**Kick-off: one-row automatic vegetable transplanter, walk-behind**

Growers on small fields still plant plugs by hand because tractor planters are too big for them. They need a self-propelled machine that one person walks behind. It must take plugs from a nursery tray and plant them along a ridge unaided. We expect to sell 300 a year.

**Fixed by others**
- The tray is flexible, 590 x 300 x 44 mm, with 16 rows of 8 cells at 36.9 mm along and 36 mm across. Wet, it weighs 50 N.
- Ridges are 600 mm apart, up to 150 mm high and 250 mm wide on top.

**Work**
- At least 45 plants a minute at 350 mm spacing.
- Spacing from 300 to 500 mm, in steps of 70 mm or less, set from the handle.
- Planting depth from 45 to 55 mm, held as the ridge rises and falls.
- Upright planting on a side slope of 5°.
- Room for at least three spare trays.
- At least 2.5 km/h between fields.
- With the drive disengaged but a gear selected, it must stand on a 12° slope.

**Loads**
- The operator may lean on the handle with 300 N.
- Planting takes a push of 65 N into the soil. Stones will be hit and must not break anything.

**Size**
- No longer than 2.4 m, to turn on narrow headlands.
- No wider than 1.1 m with spare trays aboard.
- No heavier than 250 kg without trays.

**Environment**
- Mud, dust, rain and washing down.

**Money and shop**
- Works cost of €5,000 at most, and €60,000 for all tooling together.
- We build small farm machines. Two fitters will assemble this one, and the shop has no heavy press.

## Design

**Standing over the ridge**

I start with the weight. I estimate 210 kg for the machine, and five wet trays add 25 kg. The engine sits in front and tray, handle and operator are behind, so I assume that three quarters, 1.73 kN, rests on the rear wheels. An operator leaning with 300 N, 1,095 mm behind the rear axle, adds 300 x 1,968 / 873 = 0.68 kN.

A straight rear axle is the cheapest layout. With 400 mm tyres its 62 mm housing would clear a 150 mm ridge by only 19 mm, and it could not level the body: at 560 mm tread a 5° slope asks for 49 mm between the wheels. So the drive shaft stays in the body and each rear wheel hangs on a swinging chain case with 409 mm between its shafts. Turning both cases lifts the machine; turning the left one alone levels it. The front wheels sit on arms bolted at one of four angles, 0 to 60° down.

Lifting takes about 1.73 kN x 405 / 109 = 6.4 kN at the worst lever. An electric actuator on the engine's 40 W charging coil would need some 16 s for a 100 mm stroke. A 1.0 cc pump on the engine shaft gives 1.8 l/min, hence about 4 s, and a 40 mm cylinder gives 7.5 kN at 6 MPa. The levelling cylinder pulls with 3.6 kN against 3.3 kN needed. That is too close on a guessed weight, so its bore has to be settled once the machine is weighed. A roller on the ridge moves the lift spool by wire and so holds the depth, without software.

The gearbox hangs from the frame on two plates, with bolts 100 mm apart. The wheel load acts 408 mm behind their middle, so one bolt sees 2.41 x 408 / 2 / 100 + 0.6 = 5.5 kN. On the 52 mm² core of an M10 that is 106 MPa in shear; class 8.8 yields near 370.

**From engine to wheels**

A 1.6 kW engine at 1,800 rpm gives 8.5 N m. Belt (70 to 112), three 17:56 gear stages and a 13:26 chain make 114:1. The wheels turn at 15.7 rpm, 19.8 m/min. Climbing 12° with 15 % rolling resistance asks for about 165 N m; the drive has some 970 N m before losses, so grip is the limit. In road gear it still has 378 N m.

One wheel at a grip of 0.6 takes 1.2 kN x 0.6 x 0.2 m = 144 N m, which is 72 N m in the 20 mm output shaft. Counting only the 16.5 mm core beside the keyway, that is 82 MPa. The 12.7 mm chain pulls 2.7 kN. A dog clutch for each wheel steers on the headland.

**One turn, one plant**

A cup with two jaws carries the plug into the soil. A crank directly above the row would need a 122 mm throw, its own drive and gears to keep the cup upright. I use a 26 mm crank on the gearbox and a link that multiplies it by 422/90. The cup's loop is then about 244 mm high, and a second, parallel link keeps the cup upright to within 7°.

The 65 N push asks for about 65 x 0.122 = 8 N m. The engine could put 180 N m into the crank, or 1.5 kN onto a stone. A friction limiter slips at 49 N m, which holds the tip to about 400 N in mid-stroke; near the bottom, where the crank gains leverage, it can be more. At 400 N the 12 mm lower link sees 400 x 332 = 133 N m at the crank bush, or 52 MPa. But 15° before the bottom the tip can push with 400 / sin 15° = 1.5 kN, which makes 200 MPa, so links and pins have to be worked out for that.

Spacing could come from change gears, but 300 to 500 mm would take four pairs and an open gearbox. Instead a dog clutch gives the crank one turn and parks it with the cup at the top. A board counts wheel travel and pulls a 21 N solenoid to release the next turn. Without current the clutch opens. The stop knob earths the ignition directly.

**Emptying the tray**

A picker that travelled across 252 mm would still have to drop every plug in one place. So the picker stays above the cup and the table moves. Three servo axes at perhaps €400 each would take a quarter of the works cost, and could lose step after a stall. I take picker and table by chain from the planting crank. A Geneva wheel turns a crossed lead screw of 48 mm lead by three quarters of a turn: 36 mm, one cell. After seven steps there is one rest, in which a cam pushes a carriage that feeds the tray one row. I estimate 80 N to move the table; through the screw that is a few N m at the crank, well under the limiter.

**What €60,000 of tools allows**

Die-cast housings and injection-moulded covers would use up the tooling money on a few pieces. The gearbox halves, planting case and swing cases are sand-cast iron, which asks for 5 mm walls, 1.5° draft and 2 mm of machining stock. Console, bonnet, hood and the board's tub are vacuum formed with 1.2 to 4° of draft. The tray guide is a rotationally moulded hollow. Nearly everything else is laser-cut plate, sawn tube or turned bar, painted or zinc plated. Wheel discs are spun from 2 mm sheet.

The gearbox's gears are case-hardened 16MnCr5. The cup's jaws and funnel are stainless, since soil would strip any coating. Engine, hydraulics, chains, bearings, tyres and limiter are bought.

**Assembly and service**

With no heavy press, the gearbox's outer races slide into seats 0.02 mm over size. Only that of the small one-way bearing on the crank is pressed in; the swing cases' races are light press fits, done one at a time, except the free ones at the drive shaft's ends. Shafts and gears go into the left half, and the right half closes over them on dowels. Then follow axle housings and planting case, the frame, press wheels and sensor, swing cases, lift unit, links, engine, cup and picker. The tray feeder and handle arrive as one pre-assembled unit on four M8 bolts, with a fifth into its brace; its chain and the levers follow. Console, road wheels, covers and racks come last.

Wires and harness run down from the console and along the frame rails through rings; hoses stay around the engine and gearbox. Belt and limiter protect the drive. To change the belt, its guard, the pump and the pump's plate must come off first.

**Check against the memo**

- Rate: met, 56 a minute at 353 mm without wheel slip.
- Spacing: met, 236 mm upward in 59 mm steps, set on the console's keypad. The counter resolves 39 mm, but the clutch drops in only at quarter turns, so settings in between wait for the next one.
- Depth: laid out for 40 to 60 mm, to be tested. While in the soil the cup's tip moves back some 57 mm as the machine advances about 73, so it drags roughly 16 mm.
- Ridge: height met, 96 mm of the 268 mm lift above the normal stance, with the front arms one hole down. The swing cases clear the ridge top by 39 mm a side, less down its flanks, so the fit in real furrows is to be tested.
- Side slope: angle met, 6.4° at full lift, more lower down. The front wheels are fixed to the frame and cannot follow, so at 5° one of them hangs up to 49 mm clear; how steadily the machine then runs is to be tested. Lowest lift with full roll would bring the left tyre against a spare tray. That can't happen with all wheels on the ground, but here one hangs, so the roll needs a stop or the tray's shelf must move.
- Tray: the feeder takes this 128-cell tray only. The selector tab and its spring on the chain cover do nothing yet.
- Spare trays: met, four. The 8 mm wing rods see about 88 MPa at rest; S235 yields at 235, which leaves a factor of 2.7 for jolts.
- Road speed: met, 3.0 km/h.
- Standing on 12°: missed. With the main clutch out, a shoe on the input pulley should hold 4.1 N m at a friction of 0.2, against 3.5 needed in road gear; that is to be tested. It holds nothing in neutral or with both side clutches pulled. The machine could then run away on a slope, so each rear wheel needs its own brake before release. Each has to hold 235 x 9.81 x sin 12° x 0.2 / 2 = 48 N m, in the 33 mm between swing case and hub bolts. Drum, band and a wire that follows the swinging case have to be worked out; the model doesn't have these brakes.
- Handle: strength met, 300 N gives 92 MPa in the 25.4 x 2 tube, or 184 if it all comes on one side, still under 235. Near its lowest position the lift stalls while someone leans that hard: it needs 9.0 kN and gets 8.8 at the relief valve's 7 MPa. It must have a larger cylinder.
- Soil push and stones: push met, 8 N m of the limiter's 49; stone strikes to be tested, after the sums for links and pins near the bottom.
- Length 2.15 m and width 0.99 m: met. Mass: 210 kg estimated, to be weighed.
- Mud and washing: seals, bellows and a closed tub for the board; to be tested. Regreasing is missed: washing works out the 4 cm³ of grease between a swing pivot's bushes, and a nipple needs a flat seat on the round axle housing, which has to be worked out. Tensioners for the picker and table chains are missed too. At 1 % of wear the table chain is 6.5 mm too long, and a ring has to be fitted to its sloping runs. The 88 mm between the picker chain's sprockets are too short for the casing chain's 120 mm ring, so a sprung shoe has to be worked out there. The model has neither nipples nor these tensioners.
- Works cost and tooling: not costed. Suppliers' prices at 300 a year have to be added up against €5,000 and €60,000 before release. Sand castings, formed covers, cut plate and one engine for every motion serve them.

design.py (build123d, millimetres) builds the pieces and their assembly, and ends with product, the parts list, where each made piece names the folder of its shop programs. Part 1 of 9:

FILE: design.py
"""Walk-behind automatic vegetable transplanter, one row. x to the right, y forward, z up; the origin lies under the rear axle."""
import math
from functools import cache

from build123d import *


UP = (Align.CENTER, Align.CENTER, Align.MIN)
DOWN = (Align.CENTER, Align.CENTER, Align.MAX)
CORNER = (Align.MIN, Align.MIN, Align.MIN)
X, Y, Z = Vector(1, 0, 0), Vector(0, 1, 0), Vector(0, 0, 1)
SIDES = (1, -1)  # right, left
HANDS = (("right", 1), ("left", -1))


def polar(r, angle, about=(0, 0)):
    return about[0] + r * math.cos(math.radians(angle)), about[1] + r * math.sin(math.radians(angle))


def heading(a, b):
    return math.degrees(math.atan2(b[1] - a[1], b[0] - a[0]))


def less(a, b):
    return a[0] - b[0], a[1] - b[1]


def swung(point, angle, about=(0, 0)):
    return polar(math.dist(point, about), heading(about, point) + angle, about)


def meet(a, ra, b, rb, way=1):
    """The point ra from a and rb from b, to the left (way 1) or right (-1) of the line from a to b."""
    d = math.dist(a, b)
    return polar(ra, heading(a, b) + way * math.degrees(math.acos((ra * ra + d * d - rb * rb) / (2 * ra * d))), a)


def ring_of(count, r, start=0, about=(0, 0)):
    return [polar(r, start + 360 * k / count, about) for k in range(count)]


def plus(a, b):
    return a[0] + b[0], a[1] + b[1]


def turned_over(point):
    return point[0], -point[1]


def ease(share):
    return 0.5 - 0.5 * math.cos(math.pi * min(max(share, 0), 1))


def meshed(centre, count, turn, other, teeth):
    """How a gear of so many teeth at other stands when it meshes with the first."""
    line = heading(centre, other)
    return (line + 180 + 180 / teeth + (line - turn) * count / teeth) % (360 / teeth)


def pitch_radius(chain, count):
    return chain[0] / 2 / math.sin(math.pi / count)


def chain_run(chain, counts, links):
    """Distance between the sprockets, the slope of the runs, and their length in pitches."""
    step, span = pitch_radius(chain, counts[0]) - pitch_radius(chain, counts[1]), links * chain[0] / 2
    for _ in range(20):
        slope = math.asin(step / span)
        run = (links - sum(counts) / 2 - (counts[0] - counts[1]) * slope / math.pi) / 2
        span = run * chain[0] / math.cos(slope)
    return span, math.degrees(slope), run


def chained(chain, counts, links, line, turn, near=0):
    """How the second sprocket stands, as near as it can to near, when the first has that turn."""
    span, slope, run = chain_run(chain, counts, links)
    top = line + 90 - slope
    exact, step = top - ((top - turn) * counts[0] / 360 - run) * 360 / counts[1], 360 / counts[1]
    return exact + step * round((near - exact) / step)


YEARLY = 300
STEEL, SHEET, SHAFT, SHAFTING, GEAR_STEEL = "mild steel S235", "steel DC01", "steel C45", "hardened shaft steel", "case-hardening steel 16MnCr5"
STAINLESS, SPRING, IRON, STRONG, ALLOY = "stainless steel 304", "spring steel", "cast iron", "structural steel S355", "alloy steel 42CrMo4"
WHITE, BLUE, DARK, ZINC = "#f1efe8 paint", "#1f3fa8 paint", "#23262b paint", "zinc steel"
BACKLASH = 0.16
CAST_WALL, DRAFT, STOCK, RIM = 5, 1.5, 2, 14  # sand castings: wall, draft, machining stock, flange
KEYS = {15: (5, 3, 2.3), 18: (6, 3.5, 2.8), 20: (6, 3.5, 2.8), 25: (8, 4, 3.3)}  # DIN 6885: width, depth in shaft, depth in hub
BEARINGS = {6002: (15, 32, 9), 6202: (15, 35, 11), 6004: (20, 42, 12), 6005: (25, 47, 12), "CSK20": (20, 47, 14)}
LOCK_NUTS = {5: 6.2, 6: 7, 8: 9.2}  # height
HEXAGONS = {4: (7, 2.8, 3.2), 5: (8, 3.5, 4.7), 6: (10, 4, 5.2), 8: (13, 5.3, 6.8), 10: (16, 6.4, 8.4)}  # flats, head, nut
PITCHES = {3: 0.5, 4: 0.7, 5: 0.8, 6: 1, 8: 1.25, 10: 1.5, 12: 1.75}
CHAIN_08B, CHAIN_06B = (12.7, 8.51, 7.75, 11.8, 7.2), (9.525, 6.35, 5.72, 8.2, 5.2)  # ISO 606: pitch, roller, inner width, plate height, tooth width
PLAY = 0.2  # end play of a pivot
PLATE_PLAY, YOKE_PLAY = 0.6, 1  # end play of one in thick plate, which is used as rolled, and of a bent yoke on a bent channel
PRESS = 0.02  # the seat of a pin or a race is so much under size
SLIP = 0.02  # the gearbox's races, which stand still, slide into seats so much over size
END_FLOAT = 0.4  # the seats of the gearbox's right half are so much deeper than the shafts' stacks ask
K5, E7 = 0.01, -0.04  # a shaft is ground so much over size for ball bearings, and under size for sintered bushes
CIRCLIP, CLIP_ROOM = (19, 1.2, 1.3), (29, 6.4)  # DIN 471 for 20: groove, thickness, groove's width; the recess that a loose wheel has for it
STOP_PIN, ANCHOR, PORT = 5, 5, 1.5  # diameters of stop pins and spring anchors; pitch of oil ports
STOP_HOLE = STOP_PIN - PRESS
SHEATH, TAB, TAB_REACH = 6.4, (16, 4), (17, 43)  # the seat of a Bowden wire's sheath; weld-on tabs that have one: section, and from their foot to the seat

# Covers, vacuum formed. Side views are (y, z, radius) from each cover's own origin.
SKIN, SKIN_DRAFT = 2.5, 4
CONSOLE_AT, CONSOLE_TILT, CONSOLE_BLEND = (-806, 734), -13, 5
DECK = [(-160, 22), (-10, 98), (90, 119)]  # the slope that carries the panel, and the flat above it
CONSOLE_PADS = [  # side view, left, right, edge radius
    ([(-60, -30), (-52, 92, 20), (60, 122, 70), (112, 124, 40), (204, -30)], -345, 345, 16),  # shoulders
    ([(-176, -30), (*DECK[0], 20), (*DECK[1], 100), (DECK[2][0], DECK[2][1] - 1, 40), (185, -30)], -240, 262, 14),  # panel deck
    ([(-188, -30), (-172, 66, 45), (-50, 128, 160), (80, 126, 45), (180, -30)], -200, -48, 22),  # clutch lever hump
    ([(-188, -30), (-172, 56, 45), (-50, 120, 160), (70, 127, 40), (172, -30)], 192, 276, 18),  # lift lever hump
    ([(-112, -30), (-98, 100, 40), (0, 152, 50), (85, 134, 50), (176, -30)], -340, -222, 20),  # depth lever hump
]
CONSOLE_SLOTS = [(235, -128, -6, 12, 0), (-130, -158, -14, 24, 0), (0, -128, -62, 16, 0), (-277, -108, -22, 12, 70), (-248, -108, -30, 12, 68), (-207, -168, -48, 12, 0)]  # x, from, to, width, lowest level
GATE_BAYS = [(229, -124, -72, 20, 0), (242, -52, -34, 16, 0), (-146, -112, -78, 20, 0), (-116, -66, -50, 16, 0)]  # the steps of the lift and clutch gates
FLANK_ARCH = [(-34, 0), (78, 11), (190, 0)]  # the lower edge of each flank
DEPTH_GATE = [(CONSOLE_SLOTS[3][0], 80), (CONSOLE_SLOTS[3][0] - 8, 56)]  # the depth lever's slot runs out into the handle's notch
CONSOLE_STUDS, STUD_Z, STUD_PLATE = (20, 80), 24, 1.2  # bonded inside its flanks
HANDLE_NOTCH, NOTCH_WALLS = 56, [(-62, -46), (-112, -88)]
PANEL_AT, PANEL_BOLT = (112, 69), (58, 40)  # x, and how far up the slope
PANEL_BOLTS = [(x * PANEL_BOLT[0], y * PANEL_BOLT[1]) for x in SIDES for y in SIDES]
KNOB_AT = (100, 22)
BONNET_AT = (200, 515)
BONNET_PADS = [
    ([(-120, -140), (-120, 110, 60), (420, 110, 700), (690, 44, 70), (735, -140)], -156, 156, 35),
    ([(-70, -200), (-40, 10, 120), (235, 178, 330), (630, 40, 120), (660, -200)], -140, 140, 110),  # dome over the engine
]
HOOD_AT, HOOD_WIDE, HOOD_WALL, HOOD_DRAFT = (-150, 603), 255, 2, 1.2
HOOD_VIEW = [(-135, -80), (-120, 132, 70), (190, 132, 150), (246, -80)]
HOOD_CHEEK, HOOD_STEP = [(-60, -80), (-50, 76, 10), (150, 86, 45), (186, -80)], 3  # the raised panel on each side, which takes the bolts
# Tray guide, a hollow moulding that rides on the table: s runs up the bed, h stands off it
BED_SLOPE = 54
PICK = (-312, 504)  # the bed under the row that is picked
GUIDE_WIDE, GUIDE_RIM, GUIDE_WALL = 334, 15, 2.5
GUIDE_BOLTS, GUIDE_VENT, VENT_D = [(150, -45), (215, -45)], (650, -20), 20
GUIDE_BEAM = [(124, 42, 10), (676, 42, 600), (860, -116, 10), (840, -142, 10), (650, -38, 450), (470, -22, 150), (340, -68, 100), (124, -68, 10)]
GUIDE_WEB = [(156, 0, 6), (668, 0, 480), (853, -120, 6), (842, -136, 6), (662, -19, 460), (156, -19, 6)]

# Gearbox: shafts across the machine, at (y, z). Its rims and the threads of the pulse switch take liquid gasket
MODULE, PINION, WHEEL, FAST_PINION, FAST_WHEEL, PLANT_GEAR = 2, 17, 56, 32, 41, 21
STAGE = MODULE * (PINION + WHEEL) / 2
OUTPUT = (405, 215)
THIRD = polar(STAGE, 27, OUTPUT)
SECOND = polar(STAGE, 46, THIRD)
INPUT = polar(STAGE, 80, SECOND)
REVERSE = meet(SECOND, STAGE, INPUT, MODULE * (PINION + FAST_PINION) / 2)
IDLER = polar(MODULE * WHEEL, 180, OUTPUT)
CRANK = polar(MODULE * (WHEEL + PLANT_GEAR) / 2, 180, IDLER)
SHIFT_ROD = polar(44, 40, INPUT)
TRIP, CAM_PIVOT, DRAIN = (255, 255), (168, 261), polar(50, 270, IDLER)
PULSE_HOLES, PULSE_GAP = (8, 18, 38), 1.5  # count, diameter and radius of the holes in the idler wheel that the switch counts: an edge for each 39 mm of travel
PULSE = polar(PULSE_HOLES[2], 270, IDLER)
LAYSHAFTS = [IDLER, THIRD, SECOND, REVERSE]
CASE_LINE = [(*CRANK, 46), (*IDLER, 63), (*OUTPUT, 63), (*THIRD, 63), (*SECOND, 63), (*SHIFT_ROD, 16), (*INPUT, 42), (*REVERSE, 40), (392, 324, -45), (*IDLER, 63)]
CASE_LUGS = [polar(r + 13, a, c) for c, r, a in ((CRANK, 46, 180), (CRANK, 46, 255), (IDLER, 63, 270), (OUTPUT, 63, 275), (THIRD, 63, 307), (SECOND, 63, 350), (SHIFT_ROD, 16, 20), (REVERSE, 40, 110), (REVERSE, 40, 178), (IDLER, 63, 90))]
CASE_DOWELS = [polar(r + 13, a, c) for c, r, a in ((CRANK, 46, 215), (SECOND, 63, 330))]
DOWEL_HOLES, DOWEL_DEEP = {1: 6.05, -1: 5.99}, 9  # blind, so that the dowels need only a light press, which grey iron bears
DOWEL_POSITION = 0.06  # both dowel holes in the rim of half a case are reamed in one set-up, within this zone
SEAT, CASE_DEEP, CASE_FACE, LUG = 57, 59, 76, 14  # from the middle: bearing seats, floor, outer bosses, bolt lugs
HOUSING_BOLTS = ring_of(4, 44, 45, OUTPUT)
HOUSING_DOWELS = ring_of(2, 44, 0, OUTPUT)
SADDLE_BOLTS = [(300, 256), (334, 248), (425, 278)]
SUCTION, VENT, FILLER = (495, 208), (455, 312), (507, 238)  # the oil stands up to the filler, and also feeds the pump
PORTS = {1: [(SUCTION, 12), (VENT, 12)], -1: [(DRAIN, 12), (FILLER, 16), (VENT, 12)]}  # right: suction and return; left: drain, filler and breather
GEAR_STOPS = (-27, -16, 0, 14, 27)  # the shift rod's places: road, neutral, work, neutral, reverse
CATCH_X, CATCH_TURN, CATCH_HOLE, CATCH_BOSS = 17, 70, 3.3, (21, 20, 27)  # a ball plunger holds the rod in each; its boss: from the rod, diameter, height
CATCH, CATCH_NOSE = (8, 18, 4.5), 5.45  # the plunger's thread, length and ball; its end from the rod's axis
SHIFT_ROD_D = 9.94
CASING_BOLTS = ring_of(3, 35, 140, CRANK)
HEX, GEAR_STEP, FACE_WIDTH, SLIM_WIDTH = 17, 16, 14, 8
PLANE_A, PLANE_B, PLANE_C, PLANE_D = 40, 24, 8, -56  # left faces of the gears
PULSE_X = PLANE_A + 1 + FACE_WIDTH + PULSE_GAP
# The planting unit is driven through a friction torque limiter on the idler shaft, which slips at 130 N m: 49 N m at the crank
LIMITER, LIMITER_NUT, SLIP_X = (40, 68, 10), 16, PLANE_C + 1  # hub, friction faces, flange
CLUSTER_X, CLUSTER_LONG, SHIFT, SHIFT_ROD_LONG = -28, 50, (-27, 27), 128  # road speed to the left, reverse to the right
DOG_LONG, DOG_TONGUE, DOG_SPRING, PLANT_SPRING = 26, (10, 4), (26.5, 2, 18), (26.5, 1.8, 18)
SIDE_TEETH, SIDE_CLUTCH_D, TOOTH_PLAY = 9, 40, 0.2  # a side clutch drops in again within 70 mm of its wheel's travel
# The planting clutch turns the crank once for each pull of the solenoid: the dog's stud rides up the trip arm's ramp, which draws the dog out, and ends at the arm's stop.
# The ramp rises right up to the stop, so the dog lets go only 6 degrees before it; a one-way bearing on the crank shaft keeps the stud from rolling back.
PLANT_DOG_X, DOG_STROKE, STUD_AT, STUD, PARK = 1, 5, 15, (10, 12), 115  # the parked stud pushes straight at the arm's pivot
TRIP_D, TRIP_X, TRIP_BOSS, TRIP_LEVER, SOLENOID_STROKE = 12, -4, 34, 69, 8
TRIP_ARM, TRIP_RAMP = (19, 29, 16), (-16, STUD[0] / 2, 25)  # inner and outer radius, thickness; along the stud's way: ramp's foot, stop; slope
TRIP_TOP = TRIP_X - PLANT_DOG_X + STUD_AT + DOG_STROKE - STUD[0] / 2 * math.tan(math.radians(45 - TRIP_RAMP[2] / 2))  # where the ramp meets the stop
TRIP_SWING = math.degrees(math.asin(SOLENOID_STROKE / TRIP_LEVER))
CRANK_TURN, KEY_TURN, OUTPUT_HUB = 90, -30, 40  # the crank pin, and the keys of its shaft
STUD_TURN = PARK - KEY_TURN  # the clutch parks with the cup at top dead centre, where the links stand still
IDLER_TURN = meshed(CRANK, PLANT_GEAR, CRANK_TURN, IDLER, WHEEL)
OUTPUT_TURN = meshed(IDLER, WHEEL, IDLER_TURN, OUTPUT, WHEEL)
THIRD_TURN = meshed(OUTPUT, WHEEL, OUTPUT_TURN, THIRD, PINION)
SECOND_TURN = meshed(THIRD, WHEEL, THIRD_TURN, SECOND, PINION)
INPUT_TURN = meshed(SECOND, WHEEL, SECOND_TURN, INPUT, PINION)
REVERSE_TURN = meshed(SECOND, WHEEL, SECOND_TURN, REVERSE, PINION)
BACK_GEAR_TURN = meshed(INPUT, PINION, INPUT_TURN, REVERSE, FAST_PINION)
OUTPUT_END, CRANK_ENDS, INPUT_ENDS = 260, (-89, 118), (-114, SEAT + 11)
OUTPUT_KEYS, CRANK_KEYS, INPUT_KEYS = [(SEAT - OUTPUT_HUB / 2, 36), (220, 20), (-220, 20)], [(-83, 10), (PLANT_DOG_X - 15, 20), (109, 16)], [(-98, 16)]  # middle, length
RELIEF, OUTPUT_RELIEFS = 0.06, [(70, 169), (183, 247)]  # between its bearing seats a shaft is ground so much under size
PLANT_CLIP = PLANT_DOG_X - DOG_TONGUE[1] + CLIP_ROOM[1] - PLAY / 2  # the face of the circlip that keeps the planting gear from following its dog

# Swing cases, packed with grease and shut with liquid gasket, and wheels
TREAD = 560
REAR_TYRE, FRONT_TYRE = (400, 96, 228.6, 38, 20), (336, 74, 202, 28, 16)  # diameter, width, bead seat (9 and 8 inch rims), half the rim's width, flange
WELL, VALVE_HOLE, REAR_VALVE, FRONT_VALVE = (81, 11), 8.3, (17, 300), 91  # the front rim's drop centre, which lets the bead over the flange; the rear valve's place across and round the rim, the front one's radius
WHEEL_DRIVE = (CHAIN_08B, (13, 26), 84)
SWING = chain_run(*WHEEL_DRIVE)[0]
SWING_TURN = 180 + math.degrees(math.asin((OUTPUT[1] - REAR_TYRE[0] / 2) / SWING))
AXLE = polar(SWING, SWING_TURN, OUTPUT)
AXLE_TURN = chained(*WHEEL_DRIVE, SWING_TURN, OUTPUT_TURN, 110)
SWING_X, SWING_DEEP, WHEEL_CHAIN_X = 196, 18, 193
SWING_LINE = [(0, 0, 39), (SWING, 0, 63)]
HEAD_LUGS, HEAD_DOWEL, TAIL_DOWEL = [polar(53, a) for a in (95, 150, 210, 265)], polar(53, 180), polar(76, 35, (SWING, 0))  # the head's lug has a dowel for the arm and one for the cover
SWING_LUGS = [(x, way * (52 + 24 * x / SWING)) for x in (140, 280) for way in SIDES] + [polar(76, a, (SWING, 0)) for a in (70, 0, 290)]
ARM_X, ARM_THICK, ARM_LONG, ARM_LEAN, JOURNAL = 156, 8, 112, 68, 16
HEAD_HIGH, CAP_BOLTS = OUTPUT_END - SWING_X, ring_of(3, 31, 180)
SPINDLE, SPINDLE_ARM, SPINDLE_TURN, SPINDLE_STAY = (23.5, 30), 20, 56, (16, 32, 5)  # side clutch spindle: behind the shaft, outside the parting
DOG_X, SLEEVE, SPIGOT = 204, (45, 70), 3  # the pivot sleeve stands proud of the lift arm, and centres the case
SIDE_CLIP = DOG_X + DOG_TONGUE[1] - CLIP_ROOM[1] + PLAY / 2  # the face of the circlip that keeps a drive sprocket from following its dog
HEAD_LUG, HEAD_FACE = 16, (55, 88, 272, 20)  # the cover's head lugs are milled to this height, along this arc
COVER_PAD = (60, 0), 26, 3  # a round pad behind the cover's head: place, diameter, height
END_CLEAR = 0.5  # the output shaft's end bearings stand free in their seats by so much: they take thrust only, and each swing case carries the shaft at one place
HOUSING_D, EAR_SEAT, PIVOT_BUSH, PIVOT_BUSH_X, PIVOT_SEAL = 62, 60, 20, (95, 128), 55  # faced, dowelled and bored after welding; the room between the bushes is packed with grease
HOUSING_EARS, HANGER_X, HANGER_SHIM = [polar(50, a) for a in (0, 180)], 134, 2  # a washer at each bolt, chosen to fit, takes up what the weldments vary by
AXLE_ENDS, AXLE_KEY, AXLE_HOLES = (170, 388), (202, 20), (306, 336, 366)
AXLE_COLLAR, AXLE_SEAT = (30, SWING_X - 14, WHEEL_CHAIN_X - 3.6), SWING_X + 30  # diameter, from, to; where the outer bearing's seat ends
DISC, HUB_BOLTS, RIM_BOLTS = 2, ring_of(3, 52, 50), ring_of(3, 92, 110)
FRONT_BAR, FRONT_AXLE, FRONT_ARM_X = (575, 150), (870, FRONT_TYRE[0] / 2), 218
FRONT_ARM = (25, 40, 3)
ARM_BOSS, SECTOR, SECTOR_STEPS = (40, 25), (70, 8), (0, 20, 40, 60)  # each arm is bolted at one of these angles down, which raise the front by up to 264 for a high ridge
SECTOR_X, FRONT_TURN = FRONT_ARM_X + FRONT_ARM[0] / 2 + 2, heading(FRONT_BAR, FRONT_AXLE)
SECTOR_BOLT = polar(SECTOR[0], FRONT_TURN, FRONT_BAR)
CONE = [(0, 0), (20, 0, 3), (66, 28, 3), (76, 28)]

# Frame, a weldment
RAIL, RAIL_X, RAIL_Z, RAIL_Y = (25, 45, 3), 137, 258, (-540, 610)
RAIL_IN, RAIL_OUT, RAIL_TOP = RAIL_X - RAIL[0] / 2, RAIL_X + RAIL[0] / 2, RAIL_Z + RAIL[1]
POST, POST_Y, POST_TOP, RACK_BOLT_Z = (25, 25, 2), (60, 306, 597), 500, 482
SQUARE_BAR, BAR = (-525, 428), (30, 30, 3)
TIE_Y, TIE_BOLT = (-285, SQUARE_BAR[0]), 80
FOOT, FOOT_BOLTS = (38, 86, 8), [(0, -30), (0, 30)]  # the feeder stands on two such plates, bolted ahead of and behind its bar
ENGINE_SHAFT, ENGINE_FOOT = (745, 316), 210
ENGINE_BOLTS = [(x, y) for x in (-40, 60) for y in (-55, 55)]
PRESS_PIVOT, SENSOR_PIVOT, LUG_DROP = (-70, 232), (175, 232), 26
ROCKER_AT, BOSS_LONG, SLEEVE_D = (306, 475), 10.6, 12
IDLER_PIVOT, IDLER_ANCHOR, GUARD_BOLTS = (POST_Y[2], 400), 200, [(622, z) for z in (335, 435)]
ENGINE_SLIDE = 5  # each way, to set the belt
HOOD_BOLTS, HOOD_FOOT = [(-85, 640), (-21, 640)], (POST_Y[0], 405)
BONNET_BOLT_Z = 528
FUEL_CAP, FUEL_TOP, FUEL_WELL = (76, ENGINE_SHAFT[0] - 70), 592, 80  # the tank's cap lies in an opening of the bonnet

# Engine, belt clutch and hydraulics
BELT_X, PULLEYS, BELT_BACK = -92, (70, 112), 2.75  # pitch diameters; A section, 13 x 8
IDLER_AT, IDLER_D, IDLER_ARM_X, IDLER_SWING = (652, 379), 50, -RAIL_IN + 10 + PLAY / 2, 22  # it presses on the slack run; lifted, it lets the belt slip
IDLER_EYE, IDLER_HOOK, IDLER_SPRING_X = polar(28, 160, IDLER_PIVOT), polar(38, 160, IDLER_PIVOT), -113.5
IDLER_COIL, IDLER_SPRING = (18, 2.5), [(IDLER_HOOK[0], IDLER_HOOK[1] - 14), (IDLER_HOOK[0], IDLER_ANCHOR + TAB[0] / 2)]  # its hooks go through the arm and a tab
BRAKE_AT, BRAKE_SHOE, SHOE_RELIEF = 39, (16, 18, 25), (14, 6)  # where on the pulley; length, thickness, width; the groove that clears the belt
SHOE_AT, SHOE_TURN = swung(polar(PULLEYS[1] / 2 + 3.3, BRAKE_AT, INPUT), -IDLER_SWING, IDLER_PIVOT), BRAKE_AT - IDLER_SWING  # the shoe's face, with the clutch in
SHOE_BOLT = polar(BRAKE_SHOE[1] - 6, SHOE_TURN, SHOE_AT)
# The pump sits on the engine's shaft, ahead of the main clutch, so the machine lifts and levels while it stands
PUMP_POST, PUMP_PLATE, PUMP_BOLTS, PUMP_POSTS = 45, 6, [polar(35, a) for a in (95, 275)], [polar(52, a) for a in (60, 165, 300)]
ENGINE_FACE = 72
PUMP_X = ENGINE_FACE + PUMP_POST + PUMP_PLATE
ENGINE_KEYS = [(-98, 20), (-PUMP_X - 12, 20)]
GUARD, GUARD_DEEP = (480, 795, 230, 457), 64  # back, front, foot, top
SADDLE_TOP, SADDLE_Y, SADDLE_THICK, SADDLE_SIDE = 308, (282, 410), 8, 10
FORK_SHIM = 2  # washers, chosen to fit, fill so much beside the gearbox's right half and on each side of the lift cylinder
CROSS, CROSS_D, LIFT, CYLINDER_Y, CYLINDER = (228, 362), 30, (-20, 80), (271, 420), 60
CHEEK_X = CYLINDER / 2 + FORK_SHIM
CYLINDER_BOLTS = [(285, CROSS[1] + 21), (409, CROSS[1] - 21)]
CROSSHEAD, CROSS_SCREW, BOX_Y = (22, 70, 50), 23, (75, 254)  # ahead of and behind the cross shaft, height; the cheeks are boxed in over this length, and take the cross shaft's yaw from it
ARM_TIP = polar(ARM_LONG, ARM_LEAN, OUTPUT)
ROD_X, ROD_LONG, ROD_TURN = ARM_X + ARM_THICK, math.dist(CROSS, ARM_TIP), heading(CROSS, ARM_TIP)
ROLL, ROLL_EYE, ROD_THICK = 21, 30, 10
JOURNALS = {1: ROD_THICK + PLATE_PLAY, -1: ROLL_EYE + PLAY}  # their lengths, right and left
VALVE_AT, VALVE_BOLTS, VALVE_STAY = (56, 317), [(0, -24), (0, 24)], 394
SPOOL_Z, SPOOL_OFF, SPOOL_EYE = {"roll": 13, "lift": 30}, 9.5, 47  # a spring draws the lift spool in, to lower the machine; pulled out past its neutral, by either of two wires, it raises it
VALVE_SEATS = {"roll": (0, SPOOL_Z["roll"]), "sensor": (SPOOL_OFF + 5, SPOOL_Z["lift"]), "lever": (SPOOL_OFF - 5, SPOOL_Z["lift"])}
SOLENOID_AT, SOLENOID_BOLTS = (-58, 314), [(-10, 40), (10, 40)]
TRIP_PIN = plus(TRIP, (0, TRIP_LEVER))

# Planting cup and its links
CRANK_R, ROCKER, LINK = 26, (260, 195), (90, 422)  # lengths from the rocker's pivot, and from the link's heel
CUP_FLOOR, DEPTHS = 4, (40, 60)  # the lowest level of the jaws' tips; the least and the greatest planting depth
SOIL = CUP_FLOOR + sum(DEPTHS) / 2  # where the sensor keeps the soil's surface at the middle depth; on level ground the lift can lower the machine past the greatest depth
CRANK_PIN = polar(CRANK_R, CRANK_TURN, CRANK)
HEEL = meet(CRANK_PIN, LINK[0], ROCKER_AT, ROCKER[0], -1)
ROCKER_TURN, LINK_TURN = heading(ROCKER_AT, HEEL), heading(HEEL, CRANK_PIN)
HIGH_HEEL = polar(ROCKER[1], ROCKER_TURN, ROCKER_AT)
TOE, HIGH_TOE = (polar(LINK[1], LINK_TURN, p) for p in (HEEL, HIGH_HEEL))
LINK_THICK, CAM_X = 12, 89
CUP_PIN, CUP_THREAD, CUP_BUSH = 16, 12, 18  # shoulder and thread of the links' pivots, and their bushes
LINK_X, ROCKER_X = CAM_X + PLATE_PLAY / 2, CAM_X + LINK_THICK + PLATE_PLAY
CUP_CAM, CUP_NOSE = (36, 10, 255, 365), 8  # base radius, lift, where it rises and falls
NOSE_AT = meet(CAM_PIVOT, 48, CRANK, CUP_CAM[0] + CUP_NOSE, -1)
WIRE_EYE, CUP_SEAT = polar(31, 60, CAM_PIVOT), (112, CROSS[1] - 35 - TAB[0] / 2)
CUP = (-153, 358)  # its axis, and the level of the jaws' pivots
SHELF_Z, SHELF_HALF, JAW_PIVOT, JAW_OPEN = 372, 46, 22, 14
JAW, JAW_SHEET = (35, 6, 114), 1.2  # outside face from the axis at top and tip; its length
JAW_SLOPE = math.degrees(math.asin((JAW[0] - JAW[1]) / JAW[2]))
JAW_LUG, JAW_SPRING = (19, -30), (11, 1)
JAW_SPRING_X, JAW_SPRING_Y = JAW_LUG[0] - 3.5, CUP[0] + SHELF_HALF + 8  # where its hooks go round the yokes' legs
JAW_SEAT = (CUP[0] - SHELF_HALF - 8, CUP[1] + JAW_LUG[1])
SCRAPER_AT, SCRAPER_LONG, SCRAPER_BOLTS = (-251, CUP_FLOOR + DEPTHS[1] + 15), 74, (61, 83)
SCRAPER_GAP, ARCH = 66, (100, 225)  # two flaps wipe the open jaws, and the plant passes between them; width and top of the arch that carries them
FUNNEL = [(0, 0), (30, 0, 2), (51, 49)]

# Planting casing and chains
CASING_DRIVE, PICKER_DRIVE, TABLE_DRIVE = (CHAIN_06B, (15, 15), 110), (CHAIN_06B, (15, 15), 44), (CHAIN_06B, (15, 30), 68)
CASING_TURN, PICKER_LINE, TABLE_LINE = 140, 34, 184.3
CASING_LONG = chain_run(*CASING_DRIVE)[0]
TOP_SHAFT = polar(CASING_LONG, CASING_TURN, CRANK)
PICKER_AT, FEED_SHAFT = polar(chain_run(*PICKER_DRIVE)[0], PICKER_LINE, TOP_SHAFT), polar(chain_run(*TABLE_DRIVE)[0], TABLE_LINE, TOP_SHAFT)
TOP_TURN = chained(*CASING_DRIVE, CASING_TURN, CRANK_TURN)
PICKER_TURN, FEED_TURN = chained(*PICKER_DRIVE, PICKER_LINE, TOP_TURN, 226), chained(*TABLE_DRIVE, TABLE_LINE, TOP_TURN, 220)
LID_X, CASING_DEEP, SPROCKET = RAIL_IN - 6, 34, (34, 20)
CASING_LINE = [(0, 0, 44), (CASING_LONG, 0, 33)]
CASING_LUGS = [polar(57, 120), polar(57, 240), (180, 52.5), (112, -54), (280, 50), (280, -50), (319, 49), (319, -49), polar(46, 65, (CASING_LONG, 0)), polar(46, -65, (CASING_LONG, 0))]
LID_BOLTS = [swung(plus(CRANK, (x, -y)), CASING_TURN, CRANK) for x, y in CASING_LUGS]
LID_END, LID_THICK, LID_LUGS = 299.5, 3, 6  # the lid shuts the casing up to here, on so many lugs; the picker plate shuts the rest
CASING_CHAIN_X, PICKER_CHAIN_X, TABLE_CHAIN_X = LID_X - PLAY - 17.4, RAIL_IN + 2 + PLAY + 17.4, 407.8
TOP_ENDS, TOP_KEYS = (97, 411), [(109, 16), (137, 16), (400, 16)]
BRACE = (-208, 475)
PICKER_COVER = [(-166, 521), (-28, 625), (15, 612), (19, 569), (-61, 493), (-125, 471), (-163, 482)]
COVER_POSTS = [polar(r, PICKER_LINE, TOP_SHAFT) for r in (52, 96)]
PICKER_GUARD, PICKER_GUARD_BOLT = [(-160, 520), (-80, 560), (-85, 650), (-153, 648, 3), (-153, 690, 4), (-172, 698, 4), (-192, 628, 20), (-192, 560, 20)], (-85, 585)  # the plate reaches up beside the picker
SLEEVE_CLAMPS = [(10, 32), (39, 34), (134, 34)]  # wire clamps on the shaft's sleeve: place and diameter
ROD_GUARD, ROD_GUARD_X, ROD_GUARD_BOLTS = [(125, 497), (320, 497), (378, 385), (408, 330), (386, 298), (178, 328), (125, 400)], RAIL_OUT + 47, (152, 290)
# Picker. A crank carries its arm, and a second crank pin rocks the forked lever that steers it. On the arm, u runs back from the needles' tips and v across them.
PICKER_R, RELEASE, FORK_R, FORK_LEAD, FORK_PIN = 58, 24, 38, 119, 12  # the crank as the plug drops
CRANK_EYE, LINK_EYE, PICKER_LINK = (212, -102), (133, 22), 76
FORK_AT, FORK_LONG, FORK_TAIL = (-101, 623), 144, (104, -103)  # tail: length, angle from the fork
PICKER_PIN, FORK_PIN_AT = polar(PICKER_R, RELEASE, PICKER_AT), polar(FORK_R, RELEASE + FORK_LEAD, PICKER_AT)
FORK_TURN = heading(FORK_AT, FORK_PIN_AT)
RETURN_TURN = heading(FORK_PIN_AT, PICKER_PIN)
TAIL_END = polar(FORK_TAIL[0], FORK_TURN + FORK_TAIL[1], FORK_AT)
PICKER_EYE = meet(PICKER_PIN, math.dist(CRANK_EYE, LINK_EYE), TAIL_END, PICKER_LINK, -1)
PICKER_ARM_TURN = heading(PICKER_EYE, PICKER_PIN) - heading(LINK_EYE, CRANK_EYE)
NEEDLE_TIP = less(PICKER_PIN, swung(CRANK_EYE, PICKER_ARM_TURN))
# Its two needles are hinged claws that pass either side of the stem. They run through slots of the forked stripper, which closes them on the plug as it draws back, and opens them as it pushes the plug off.
NEEDLE, EJECT, EJECTOR_CAM, CAM_DWELL = (3, 70), 26, (12, 10), 72  # the cam's base radius and width; the claws stay open until they are in the cell
NEEDLE_X, STRIPPER_U, STRIPPER_X, STEM_ROOM = 16, 7, 10.5, 13  # the claws' pivots; their slots with the plug pushed off
NEEDLE_LEAN = math.degrees(math.atan2(NEEDLE_X - STRIPPER_X, NEEDLE[1] - STRIPPER_U))
CLAW_TURN = 0.12  # degrees for each mm that the stripper draws back
EJECTOR_V, EJECTOR_PINS, EJECTOR_HOOK, EJECTOR_STUD = -31, (110, 176), (140, -51), (216, -51)
ARM_FACE, PICKER_LINK_X, FORK_X, WEB_X, BRACKET_X = 16.2, 26.4, 34.6, 42.8, 57  # left faces; the arm passes beside the plant
CAM_PIN_X, PICKER_KEYS = ARM_FACE + PLAY - PLATE_PLAY - 6, [(WEB_X + 6, 10), TOP_KEYS[1]]
EJECTOR_X, EJECTOR_COIL = ARM_FACE - PLAY - 3, (10, 1)
EJECTOR_SPRING_X = ARM_FACE - PLAY - EJECTOR_COIL[0] / 2

# Tray feeder. On the table, s runs up the bed and h stands off it.
TRAY, CELL, COLUMNS, ROWS = (300, 590, 44), 36, 8, 16
ROW = TRAY[1] / ROWS  # so the rows of two trays that butt keep their pitch
TABLE_HALF, SIDE_X = GUIDE_WIDE / 2, 362
TABLE_TRAVEL = (COLUMNS - 1) * CELL / 2
GUIDE_RAIL, LEAD_SHAFT, LOW_TUBE = (-382, 557), (-363, 444), (-478, 461)
# Each plant, a Geneva wheel turns the crossed lead screw three quarters round: seven such steps carry the table across, and in the eighth the shuttle
# idles round the sleeve's end until the return cam's tooth swings it into the other groove. During that step a striker feeds the tray one row.
LEAD, LEAD_D, GROOVE, LEAD_LONG, NUT = 48, 28, (7.6, 4), 244, (50, 36)
RETURN_CAM, RETURN_TOOTH, RETURN_PIN = (146.5, 14), (8.5, 38), 140  # its back from the sleeve's middle, its length; height and slope of the tooth; its cross pin
NUT_SECTION = [(25, -25), (25, 25), (-25, 25), (-25, -3), (-11.5, -25)]  # bevelled to clear the strikers
SHUTTLE, SHUTTLE_BLADE, SHUTTLE_SADDLE = 24, (23, 5.8, 1), (16, 10.7)  # its shank; its pointed blade, which bridges the crossings: length, thickness, tips; the blade's hollow: radius, and crest from the shaft's axis
SHUTTLE_TURN, SHUTTLE_FOOT = 35, LEAD_D / 2 + PLAY
INDEX_MODULE, INDEX_GEARS, GENEVA_SPAN, INDEX_LAG = 1.5, (51, 17), 48.5, 15
GENEVA_AT = meet(FEED_SHAFT, GENEVA_SPAN, LEAD_SHAFT, INDEX_MODULE * sum(INDEX_GEARS) / 2)
GENEVA_R, GENEVA_LOCK, GENEVA_X = GENEVA_SPAN / math.sqrt(2), 26, SIDE_X + 16.4
DRIVER_TURN = heading(FEED_SHAFT, GENEVA_AT) + INDEX_LAG - FEED_TURN  # two pins, as the feed shaft turns once for two plants
GENEVA_PINS = ring_of(2, GENEVA_R, FEED_TURN + DRIVER_TURN, FEED_SHAFT)
STEP_DONE = (heading(GENEVA_AT, GENEVA_PINS[0]) - heading(GENEVA_AT, FEED_SHAFT) + 45) % 360 / 90
TABLE_X = CELL * (STEP_DONE - 0.5)
LEAD_TURN = 270 - BED_SLOPE + 360 * -TABLE_X / LEAD
FEED_ENDS, FEED_KEY, LEAD_ENDS = (-SIDE_X - 21, 411), (394.5, 32), (-SIDE_X - 21, SIDE_X + 8.2)
STRIKER, STRIKER_TURN = (22.5, 6, 22.6), 311 - FEED_TURN  # reach and diameter of its nose, its hub; it strikes while the needles are out of the tray
CARRIAGE_PINS, CARRIAGE_X, CARRIAGE_HOOK, FEED_PEG, FEED_STROKE = (10, 50), 157, 116, 18, 38.5
CARRIAGE_SPRING = (CARRIAGE_PINS[0] + ANCHOR / 2, CARRIAGE_HOOK - ANCHOR / 2, 4.7)  # from, to, height
CARRIAGE_COIL, CARRIAGE_SPRING_X = (9, 1), 143.5  # each spring hangs between a post on the carriage, which stands up through the bed, and one on the bed
CARRIAGE_END, BUFFER, BUFFER_X, OVERRUN = 62, (22, 8), 155, 3  # the carriage springs back against two buffers under the bed, and its slots run on past them
BUFFER_AT = CARRIAGE_END + BUFFER[0] / 2
FINGER, FINGER_SCREW, FINGER_SHEET = (116, 29, 18, 20), 9, 0.25  # width, ramp, root, slope
FINGER_TIPS = (ROW + 10.5, 2 * ROW + 9.4)  # the carriage's finger and the bed's
# Two leaves keep a wet tray from sliding down the bed until the carriage pushes it over them. They stop the row that the carriage's finger takes next, so a following tray slides into its reach
DETENT, DETENT_SHEET, DETENT_X, DETENT_AT, DETENT_ROOT = (60, 10, 50), 0.4, 3 * CELL, ROW - 4.4, ROW + 24.5  # width, ramp, slope; the foot of the ramp; where the bed's window ends
CURL, CURL_R, CURL_END, STRIP, STRIP_X = (-22, -60), 104.5, 305, (3, 10), 2 * CELL  # strips between the cells hold the tray down, and curl the empty part back under the bed
STRIP_BACK = -79
STRIP_RODS = [polar(CURL_R + STRIP[1], 134, CURL), (145, STRIP_BACK - STRIP[1])]
RETURN_WIRE = [(TABLE_HALF + 7, 246, -82), (80, 246, -82), (80, 597, -82)]
GUARD_ARM = [(-372, 606), (-313, 634), (-260, 631)]  # the gripped levers end short of the picker plate, which the table carries them past
# The gripped levers carry the straight strips on a cross rod. With the latch drawn they lift them 13 off the tray at the fingers, so that a tray can be taken back
HOLD_PIVOT, HOLD_ROD, HOLD_ROD_D, HOLD_LIFT, HOLD_STOP = (-62, 22), polar(CURL_R + STRIP[1], 111, CURL), 12, 7, 50
STRIP_JOINT, GUARD_THICK = (117, 122), 4  # round the curl: where the straight strips end, and where the curled ones begin
GUARD_X = TABLE_HALF + 4 + PLAY / 2
FENCE, FENCE_PLAY, FENCE_LEAD = (-20, 118, 38, 10), 1, (12, 50)  # two fences centre the tray by its flange: from, to, foot, thickness; play a side; their lead-in
SIDE_PLATE = [(-545, 446, 4), (-545, 404, 4), (-520, 400), (-218, 280, 8), (-99, 483, 8), (-99, 521, 8), (-153, 553, 10), (-362, 553, 10), (-372, 580, 12), (-404, 572, 12), (-423, 499, 20)]
SIDE_BOLTS = [(-506, 408), (-474, 406), (-290, 352), (-239, 355), (-219, 326), (-235, 298)]
CHAIN_COVER = [(-366, 557), (-155, 557), (-98, 522), (-98, 482), (-147, 460), (-255, 441), (-292, 402), (-424, 402), (-426, 489)]
CHAIN_COVER_X, LUG_BOLTS, ROPE_EYE = 423.5, [(384, -255), (404, -222)], (384, -176)
SELECTOR_BOLT, SELECTOR_SPRING = (404, 432), [(-456, 454), (-452, 394)]
SELECTOR_HOOKS = [(SIDE_X + 13.2, *polar(ANCHOR / 2, heading(a, b), a)) for a, b in (SELECTOR_SPRING, SELECTOR_SPRING[::-1])]


def on_bed(point):
    """(s, h) of a place (y, z)."""
    across, up = swung(less(point, PICK), BED_SLOPE - 90)
    return up, across


def off_bed(point):
    """(y, z) of a place (s, h)."""
    return plus(PICK, swung(point[::-1], 90 - BED_SLOPE))


HOLD_AT = off_bed(HOLD_PIVOT)
HOLD_LINE = heading(HOLD_AT, GUARD_ARM[0])
HOLD_PIN = polar(HOLD_STOP, HOLD_LINE, HOLD_AT)

# Handle, levers and stand
HANDLE_X, HANDLE_D, HANDLE_BEND = 305, 25.4, 90
HANDLE = [(-590, 415), (-622, 660), (-775, 797), (-1098, 810)]
HANDLE_OUT = HANDLE_X + HANDLE_D / 2
LEVER_TUBE = polar(HANDLE_D, heading(HANDLE[1], HANDLE[2]) + 90, polar(45, heading(HANDLE[2], HANDLE[1]), HANDLE[2]))
LEVER_PIVOT, LEVER_SWING, LEVER_STOP, LEVER_EYES = (-822, 765), 40, 21, ((22, 70), (22, 245), (45, 245), (80, 245))
HUB_THICK, LEVER_PLATE, FRICTION = 6, 8, 2.5  # two disc springs, pressed to this, hold a lever with 3.4 N m
LEVERS = {  # x, where it stands in its swing, its rod as (distance, direction) from the pivot, the side of the rod that its hub is on, its wire's eye
    "lift lever": (235, 0, [(14, 91), (150, 91)], 1, 0),
    "shift lever": (0, 20, [(14, 139), (104, 139), (116, 118), (140, 106)], 1, 3),
    "depth lever": (-277, 25, [(14, 110), (107, 110), (178, 120)], -1, 1),
    "planting lever": (-248, 10, [(14, 105), (132, 105)], 1, 1),
    "throttle lever": (-207, 28, [(14, 136), (100, 136), (180, 148)], 1, 2),
    "clutch lever": (-130, 0, [(14, 94), (150, 94)], 1, 0),
}
CLUTCH_SWING, CLUTCH_STUD, CLUTCH_PULL, CLUTCH_STAY = 55, polar(72, 106), 289, 205  # pushed forward, the stud is 5 degrees past centre and holds the belt tight; pulled back, it pays out 17 mm of wire, and the brake is on after 10
INTERLOCKS, INTERLOCK_R, INTERLOCK_LEAN = ("lift lever", "shift lever"), 62, -20  # a switch sees each of these hubs only with the machine lowered, and in the working gear
LEVER_SEATS = {"lift lever": (1, 0), "shift lever": (-1, 1), "depth lever": (-1, 0), "planting lever": (-1, 0), "throttle lever": (-1, 0)}  # sheath tabs: over or under the lever tube, short or long
GRIP_PIVOT, GRIP_SWING, GRIP_STOP, GRIP_SEAT, GRIP_BORE = (-923, 748), 22, 17, (34, -50), 7.7
STAND_PIVOT, STAND_TURNS, STAND_LONG, STAND_D, STAND_LOCK, STAND_STOP = (-585, 370), (143, 200, 262), 345, 22, 46, 24  # stowed, half down, on the ground
STRAP_BOLT, STRAP, GRIP_BOLT = (-555, 383), (12, 2), (-1, 37)  # a strap stays the stand's pivot from outside: width, thickness
TIE_Z, TIE = 612, (4.8, 1.2)  # a cable tie round the right post
STAND_THICK, PLUNGER_PIN, STAND_BOLTS = 10, 6, [(-578, 521), (-553, 452), (-562, 420)]
ROPE_GUIDE = (-566, 664)
SPRING_ROD_X, SPRING_BOLTS = -62, [(-508, z) for z in (497, 519, 541)]

# Press wheels and ground sensor
PRESS_X, PRESS_REAR, PRESS_D, PRESS_EAR = HANGER_X + 9, (-603, 208), 22, 28
PRESS_DROP_TURN, PRESS_WORK, PRESS_LIFT = -9.5, -6.8, 4.3  # on its lower stop, on the soil, and fully up: the wheels' undersides are then at 40, 54 and 117
PRESS_TURN = heading(PRESS_PIVOT, PRESS_REAR) % 360
PRESS_LONG = math.dist(PRESS_PIVOT, PRESS_REAR)
PRESS_WHEEL, PRESS_CAMBER, PRESS_ALONG, PRESS_DROP, PRESS_HUB = (170, 40), 20, 325, 61, 63  # the long hub keeps the wheel inside the rail as it rises
ROD_FOOT, ROD_D, SHELF_AT, ROD_SPRING = (PRESS_REAR[0], 300), 10, 481, (20, 2.2, 350)  # the spring's seat is at 350
ROD_STOP = SHELF_AT + 4 + ROD_FOOT[1] - swung(ROD_FOOT, -PRESS_DROP_TURN, PRESS_PIVOT)[1]  # the upper clip, which lands on the bracket
WIPER_BOLTS, WIPER_X = [(-540, 252), (-540, 228)], PRESS_X + PRESS_D / 2 + 6
WIPER_BLADE, WIPER_SOLE = (-492, 140, 88, 38), 104  # y, foot, height, width; at work the sole runs on the soil
# The roller's arm pulls the lift spool by a wire whose sheath is seated on the depth arm, which turns on the same pivot: the depth lever so sets the roller's height at which the spool is neutral.
# The roller hangs below the shallowest soil, and can rise above the frame's lowest point, so it never carries the machine.
ROLLER, ROLLER_AXLE, SENSOR_LONG, SENSOR_THICK, SENSOR_LIFT = (90, 120), 15, 190, 8, 40
ROLLER_AT = polar(SENSOR_LONG, 180 + math.degrees(math.asin((SENSOR_PIVOT[1] - SOIL + 18 - ROLLER[0] / 2) / SENSOR_LONG)), SENSOR_PIVOT)
SENSOR_X, SENSOR_EYE, DEPTH_EYE, DEPTH_SEAT = HANGER_X + 8 + PLAY / 4, polar(20, 20), polar(100, 180), (20, 52)
DEPTH_X, DEPTH_THICK, DEPTH_WIRE = SENSOR_X + SENSOR_THICK + PLAY / 2, 2, 10

# Panel, board and battery
PANEL, KEYPAD, WINDOW = (132, 96, 1.5), (104, 60, 0.8), (0, 2, 40, 20)  # the window's left, lower, right and upper edge
KEYS_AT = [(-36, -16), (-17, -8), (3, -14), (24, -18), (24, -5)]
BOARD, BOARD_DROP = (128, 92, 2), 20
BOX, BOX_WALL, OUTLET = (138, 116, 2 * BOARD_DROP + BOARD[2]), 2.2, 10  # a tub shuts the board in from below; its rim, its outlets and the panel are bedded in sealant
BOX_FLOOR, OUTLETS = SKIN + BOX[2], ("solenoid", "supply", "travel", "home")
PLUGS = {"solenoid": (-40, 30), "supply": (-14, 30), "travel": (12, 30), "home": (38, 30), "keypad": (32, -32), "display": (0, -32)}
BATTERY, BATTERY_AT = (113, 38, 85), (0, TIE_Y[1], RAIL_Z + POST[1])
HOME_X, HOME_AT = -TABLE_TRAVEL - TABLE_HALF - 6, (-404, 456)
LOOM, LOOM_PITCH, LOOM_RINGS = (158, 313), 9, (-420, -130)

# Racks for spare trays
BASE_Y, BASE_BAR = (-22, 615), (12, 25)
LEG, LEG_Y, LEG_LEAN, RACK_Z = 12, (-12, 314), 62, 790
RACK_X, RACK_Y, RACK_RODS, FIRST_ROW = RAIL_OUT + LEG / 2, (135, 490), (205, 205 + 6 * ROW), 25
WING_PIVOT, WING_Y, WING_FOLD, WING_STOP = (165, 814), (171, 459), 162, 13
WING_ROD, WING_DROP, WING_REACH, WING_HOOK, WING_TIE = 8, 58, (10, 322), 36, 38

SHELF_ROD, SHELF_Y, SHELF_SLOPE, SHELF_ROOT, SHELF_REACH = 10, (183, 507), 11.5, 519, 322


def side(x, at=(0, 0), turn=0, way=1):
    """Places a piece across the machine at x and (y, z): its z along way times x, its own x turned by turn from the machine's y."""
    return Plane.YZ.location * Pos(*at, x) * Rot(0, 0, turn) * Rot(0 if way > 0 else 180, 0, 0)


def flank(way, x, thick, at=(0, 0), turn=0):
    """Places a plate on the right or left without turning it over, its inner face x from the middle."""
    return side(x if way > 0 else -x - thick, at, turn)


def along(at, way, x=None):
    """Places a piece with its z along way."""
    return (Plane(origin=at, z_dir=way) if x is None else Plane(origin=at, x_dir=x, z_dir=way)).location


def stretch(a, b, x=None):
    """Places a piece that lies along z from a towards b."""
    return along(a, Vector(b) - Vector(a), x)


def rounded(points, radii, closed):
    """Lines through the points, with an arc at each corner that has a radius."""
    points, edges, stops = [Vector(p) for p in points], [], []
    for k, (p, r) in enumerate(zip(points, radii)):
        if not r or not closed and k in (0, len(points) - 1):
            stops.append((p, p))
            continue
        u, v = (points[k - 1] - p).normalized(), (points[(k + 1) % len(points)] - p).normalized()
        half = math.radians(u.get_angle(v)) / 2
        stops.append((p + u * (r / math.tan(half)), p + v * (r / math.tan(half))))
        edges.append(Edge.make_three_point_arc(stops[-1][0], p + (u + v).normalized() * (r / math.sin(half) - r), stops[-1][1]))
    pairs = zip(stops, stops[1:] + stops[:1] * closed)
    return Wire(edges + [Edge.make_line(a[1], b[0]) for a, b in pairs if (a[1] - b[0]).length > 1e-6])


def upward(wire):
    face = Face(wire)
    return face if face.normal_at().Z > 0 else -face


def outline(*corners, r=0):
    """A face through corners (x, y) or (x, y, radius); r is the radius of those that name none."""
    return upward(rounded([c[:2] for c in corners], [c[2] if len(c) > 2 else r for c in corners], True))


def oblong(x0, y0, x1, y1, r=0):
    return outline((x0, y0), (x1, y0), (x1, y1), (x0, y1), r=r)


def disc(d, at=(0, 0)):
    return Face(Wire.make_circle(d / 2, Plane(origin=(*at, 0))))


def belt_line(*circles):
    """A taut band, anticlockwise round circles (x, y, radius); one with a negative radius presses in from outside."""
    normals = [heading(a, b) - math.degrees(math.acos((a[2] - b[2]) / math.dist(a[:2], b[:2]))) for a, b in zip(circles, circles[1:] + circles[:1])]
    edges = []
    for k, c in enumerate(circles):
        start, end, after = normals[k - 1], normals[k], circles[(k + 1) % len(circles)]
        wrap = (end - start) % 360 if c[2] > 0 else -((start - end) % 360)
        edges.append(Edge.make_three_point_arc(*(polar(c[2], start + wrap * f, c) for f in (0, 0.5, 1))))
        edges.append(Edge.make_line(polar(c[2], end, c), polar(after[2], end, after)))
    return Wire(edges)


def hull(*circles):
    return upward(belt_line(*circles))


def link(a, b, wide, other=None):
    """A bar with round ends from a to b."""
    return hull((*a, wide / 2), (*b, (other or wide) / 2))


def arc_slot(r, start, end, wide, about=(0, 0)):
    """The room for a pin of that width that swings from start to end."""
    outer, inner = ([polar(r + way * wide / 2, a, about) for a in (start, (start + end) / 2, end)] for way in SIDES)
    caps = [polar(wide / 2, a + turn, polar(r, a, about)) for a, turn in ((start, -90), (end, 90))]
    arcs = outer, inner, (outer[0], caps[0], inner[0]), (outer[2], caps[1], inner[2])
    return upward(Wire([Edge.make_three_point_arc(*arc) for arc in arcs]))


def lobed(points):
    """A cam's face: arcs through an even number of points."""
    return upward(Wire([Edge.make_three_point_arc(points[k], points[k + 1], points[(k + 2) % len(points)]) for k in range(0, len(points), 2)]))


def pad(face, thick, on=Plane.XY, z=0, mode=Mode.ADD):
    """Extrudes a face from a plane, or from z above it."""
    extrude(on.offset(z) * face, amount=thick, dir=on.z_dir, mode=mode)


def cut(face, thick, on=Plane.XY, z=0):
    pad(face, thick, on, z, Mode.SUBTRACT)


def holes(d, spots, deep=20, on=Plane.XY, z=0):
    extrude([on.offset(z) * disc(d, p) for p in spots], amount=deep, dir=on.z_dir, mode=Mode.SUBTRACT)


def plate(face, thick, bores=None, datum=(0, 0)):
    """A flat piece with holes {diameter: places}; datum is the point that becomes its origin."""
    on = Plane(origin=(-datum[0], -datum[1], 0))
    pad(face, thick, on)
    for d, spots in (bores or {}).items():
        holes(d, spots, thick, on)


def square(size, at=(0, 0)):
    return oblong(at[0] - size / 2, at[1] - size / 2, at[0] + size / 2, at[1] + size / 2)


def cross_hole(d, z, turn=0):
    """A hole across the z axis."""
    with Locations(Pos(0, 0, z) * Rot(0, 0, turn) * Rot(0, 90, 0)):
        Cylinder(d / 2, 200, mode=Mode.SUBTRACT)


def radial_hole(d, z, turn, reach=100):
    with Locations(Pos(0, 0, z) * Rot(0, 0, turn) * Rot(0, 90, 0)):
        Cylinder(d / 2, reach, align=UP, mode=Mode.SUBTRACT)


def flange(a, b, t, face, angle=90, on=Plane.XY, radius=None):
    """Folds a wall from the edge a to b of the sheet on a plane, up or down (angle < 0), with an inner radius of t unless one is given.
    The wall lies left of the edge; face is its height, or its outline with x along the edge. Gives the wall's plane."""
    flat, long = on.location * Pos(*a) * Rot(0, 0, heading(a, b)), math.dist(a, b)
    height = t + (radius or t) if angle > 0 else -(radius or t)
    hinge = Axis((flat * Pos(0, 0, height)).position, Plane(flat).x_dir * (1 if angle > 0 else -1))
    revolve(flat * (Plane.XZ * oblong(0, 0, long, t)), hinge, abs(angle))
    wall = Plane(flat * Pos(0, 0, height) * Rot(angle, 0, 0) * Pos(0, 0, -height))
    pad(face if isinstance(face, Face) else oblong(0, 0, long, face), t, wall)
    return wall


def turned(steps, bore=0, edge=0.5, z=0):
    """Revolves steps (diameter, length) about z, round a bore or steps of one, with the ends chamfered."""
    def run(rows, lean):
        points, at = [], z
        for d, long in rows:
            points += [(d / 2, at), (d / 2, at + long)]
            at += long
        (r0, z0), (r1, z1) = points[0], points[-1]
        return [(r0 + lean, z0), (r0, z0 + abs(lean)), *points[1:-1], (r1, z1 - abs(lean)), (r1 + lean, z1)] if lean else points
    inside = bore if isinstance(bore, list) else [(bore, sum(s[1] for s in steps))]
    spun(run(steps, -edge) + run(inside, edge if bore else 0)[::-1])


def spun(corners, mode=Mode.ADD):
    """Revolves corners (r, z) or (r, z, radius) about z."""
    revolve(Plane.XZ * outline(*corners), Axis.Z, mode=mode)


def bent(points, d, radius, wall=0):
    """Sweeps rod or tube along straights and bends."""
    path = rounded(points, radius if isinstance(radius, list) else [radius] * len(points), False)
    section = disc(d) - disc(d - 2 * wall) if wall else disc(d)
    sweep(Plane(origin=points[0], z_dir=Vector(points[1]) - Vector(points[0])) * section, path=path)


def box_tube(size, long):
    """Hollow section (width, height, wall) along z."""
    w, h, wall = size
    pad(oblong(-w / 2, -h / 2, w / 2, h / 2, 2 * wall) - oblong(wall - w / 2, wall - h / 2, w / 2 - wall, h / 2 - wall, wall), long)


def hexagon(flats, turn=30):
    return outline(*ring_of(6, flats / math.sqrt(3), turn))


def cushion(profile, x0, x1, r, inset=0, draft=SKIN_DRAFT):
    """A side view (y, z, radius) run from x0 to x1, with leaning sides and edges of radius r; inset gives the room inside a wall of that thickness."""
    face = outline(*profile)
    face = upward(face.outer_wire().offset_2d(-inset)) if inset else face
    lean, tall = math.tan(math.radians(draft)), 400
    x0, x1 = x0 + inset, x1 - inset
    view = outline((x0 - tall * lean, -tall), (x1 + tall * lean, -tall), (x1 - tall * lean, tall), (x0 + tall * lean, tall))
    block = (Solid.extrude(Plane.YZ.offset(-1000) * face, X * 2000) & Solid.extrude(Plane.XZ.offset(2000) * view, Y * 4000)).solid()
    floor = profile[0][1] + inset + 1
    flanks = [f for f in block.faces() if abs(f.normal_at().X) > 0.9]
    return block.fillet(r - inset, [e for f in flanks for e in f.edges() if max(v.Z for v in e.vertices()) > floor])


def blended(body, r, floor=-8):
    """Rounds the valleys of a cover that stands above a floor."""
    body, beside = (body & Solid.make_box(2000, 2000, 600, Plane((-1000, -1000, floor)))).solid(), {}
    for face in body.faces():
        for edge in face.edges():
            beside.setdefault(edge, []).append(face.normal_at(edge @ 0.5))
    return body.fillet(r, [edge for edge, (a, *_, b) in beside.items() if a.get_angle(b) > 5 and body.is_inside(edge @ 0.5 + (a - b).normalized() * 0.3)])


def above(z=0):
    """Trims the piece at a level."""
    with Locations((0, 0, z)):
        Box(3000, 3000, 1000, align=DOWN, mode=Mode.SUBTRACT)
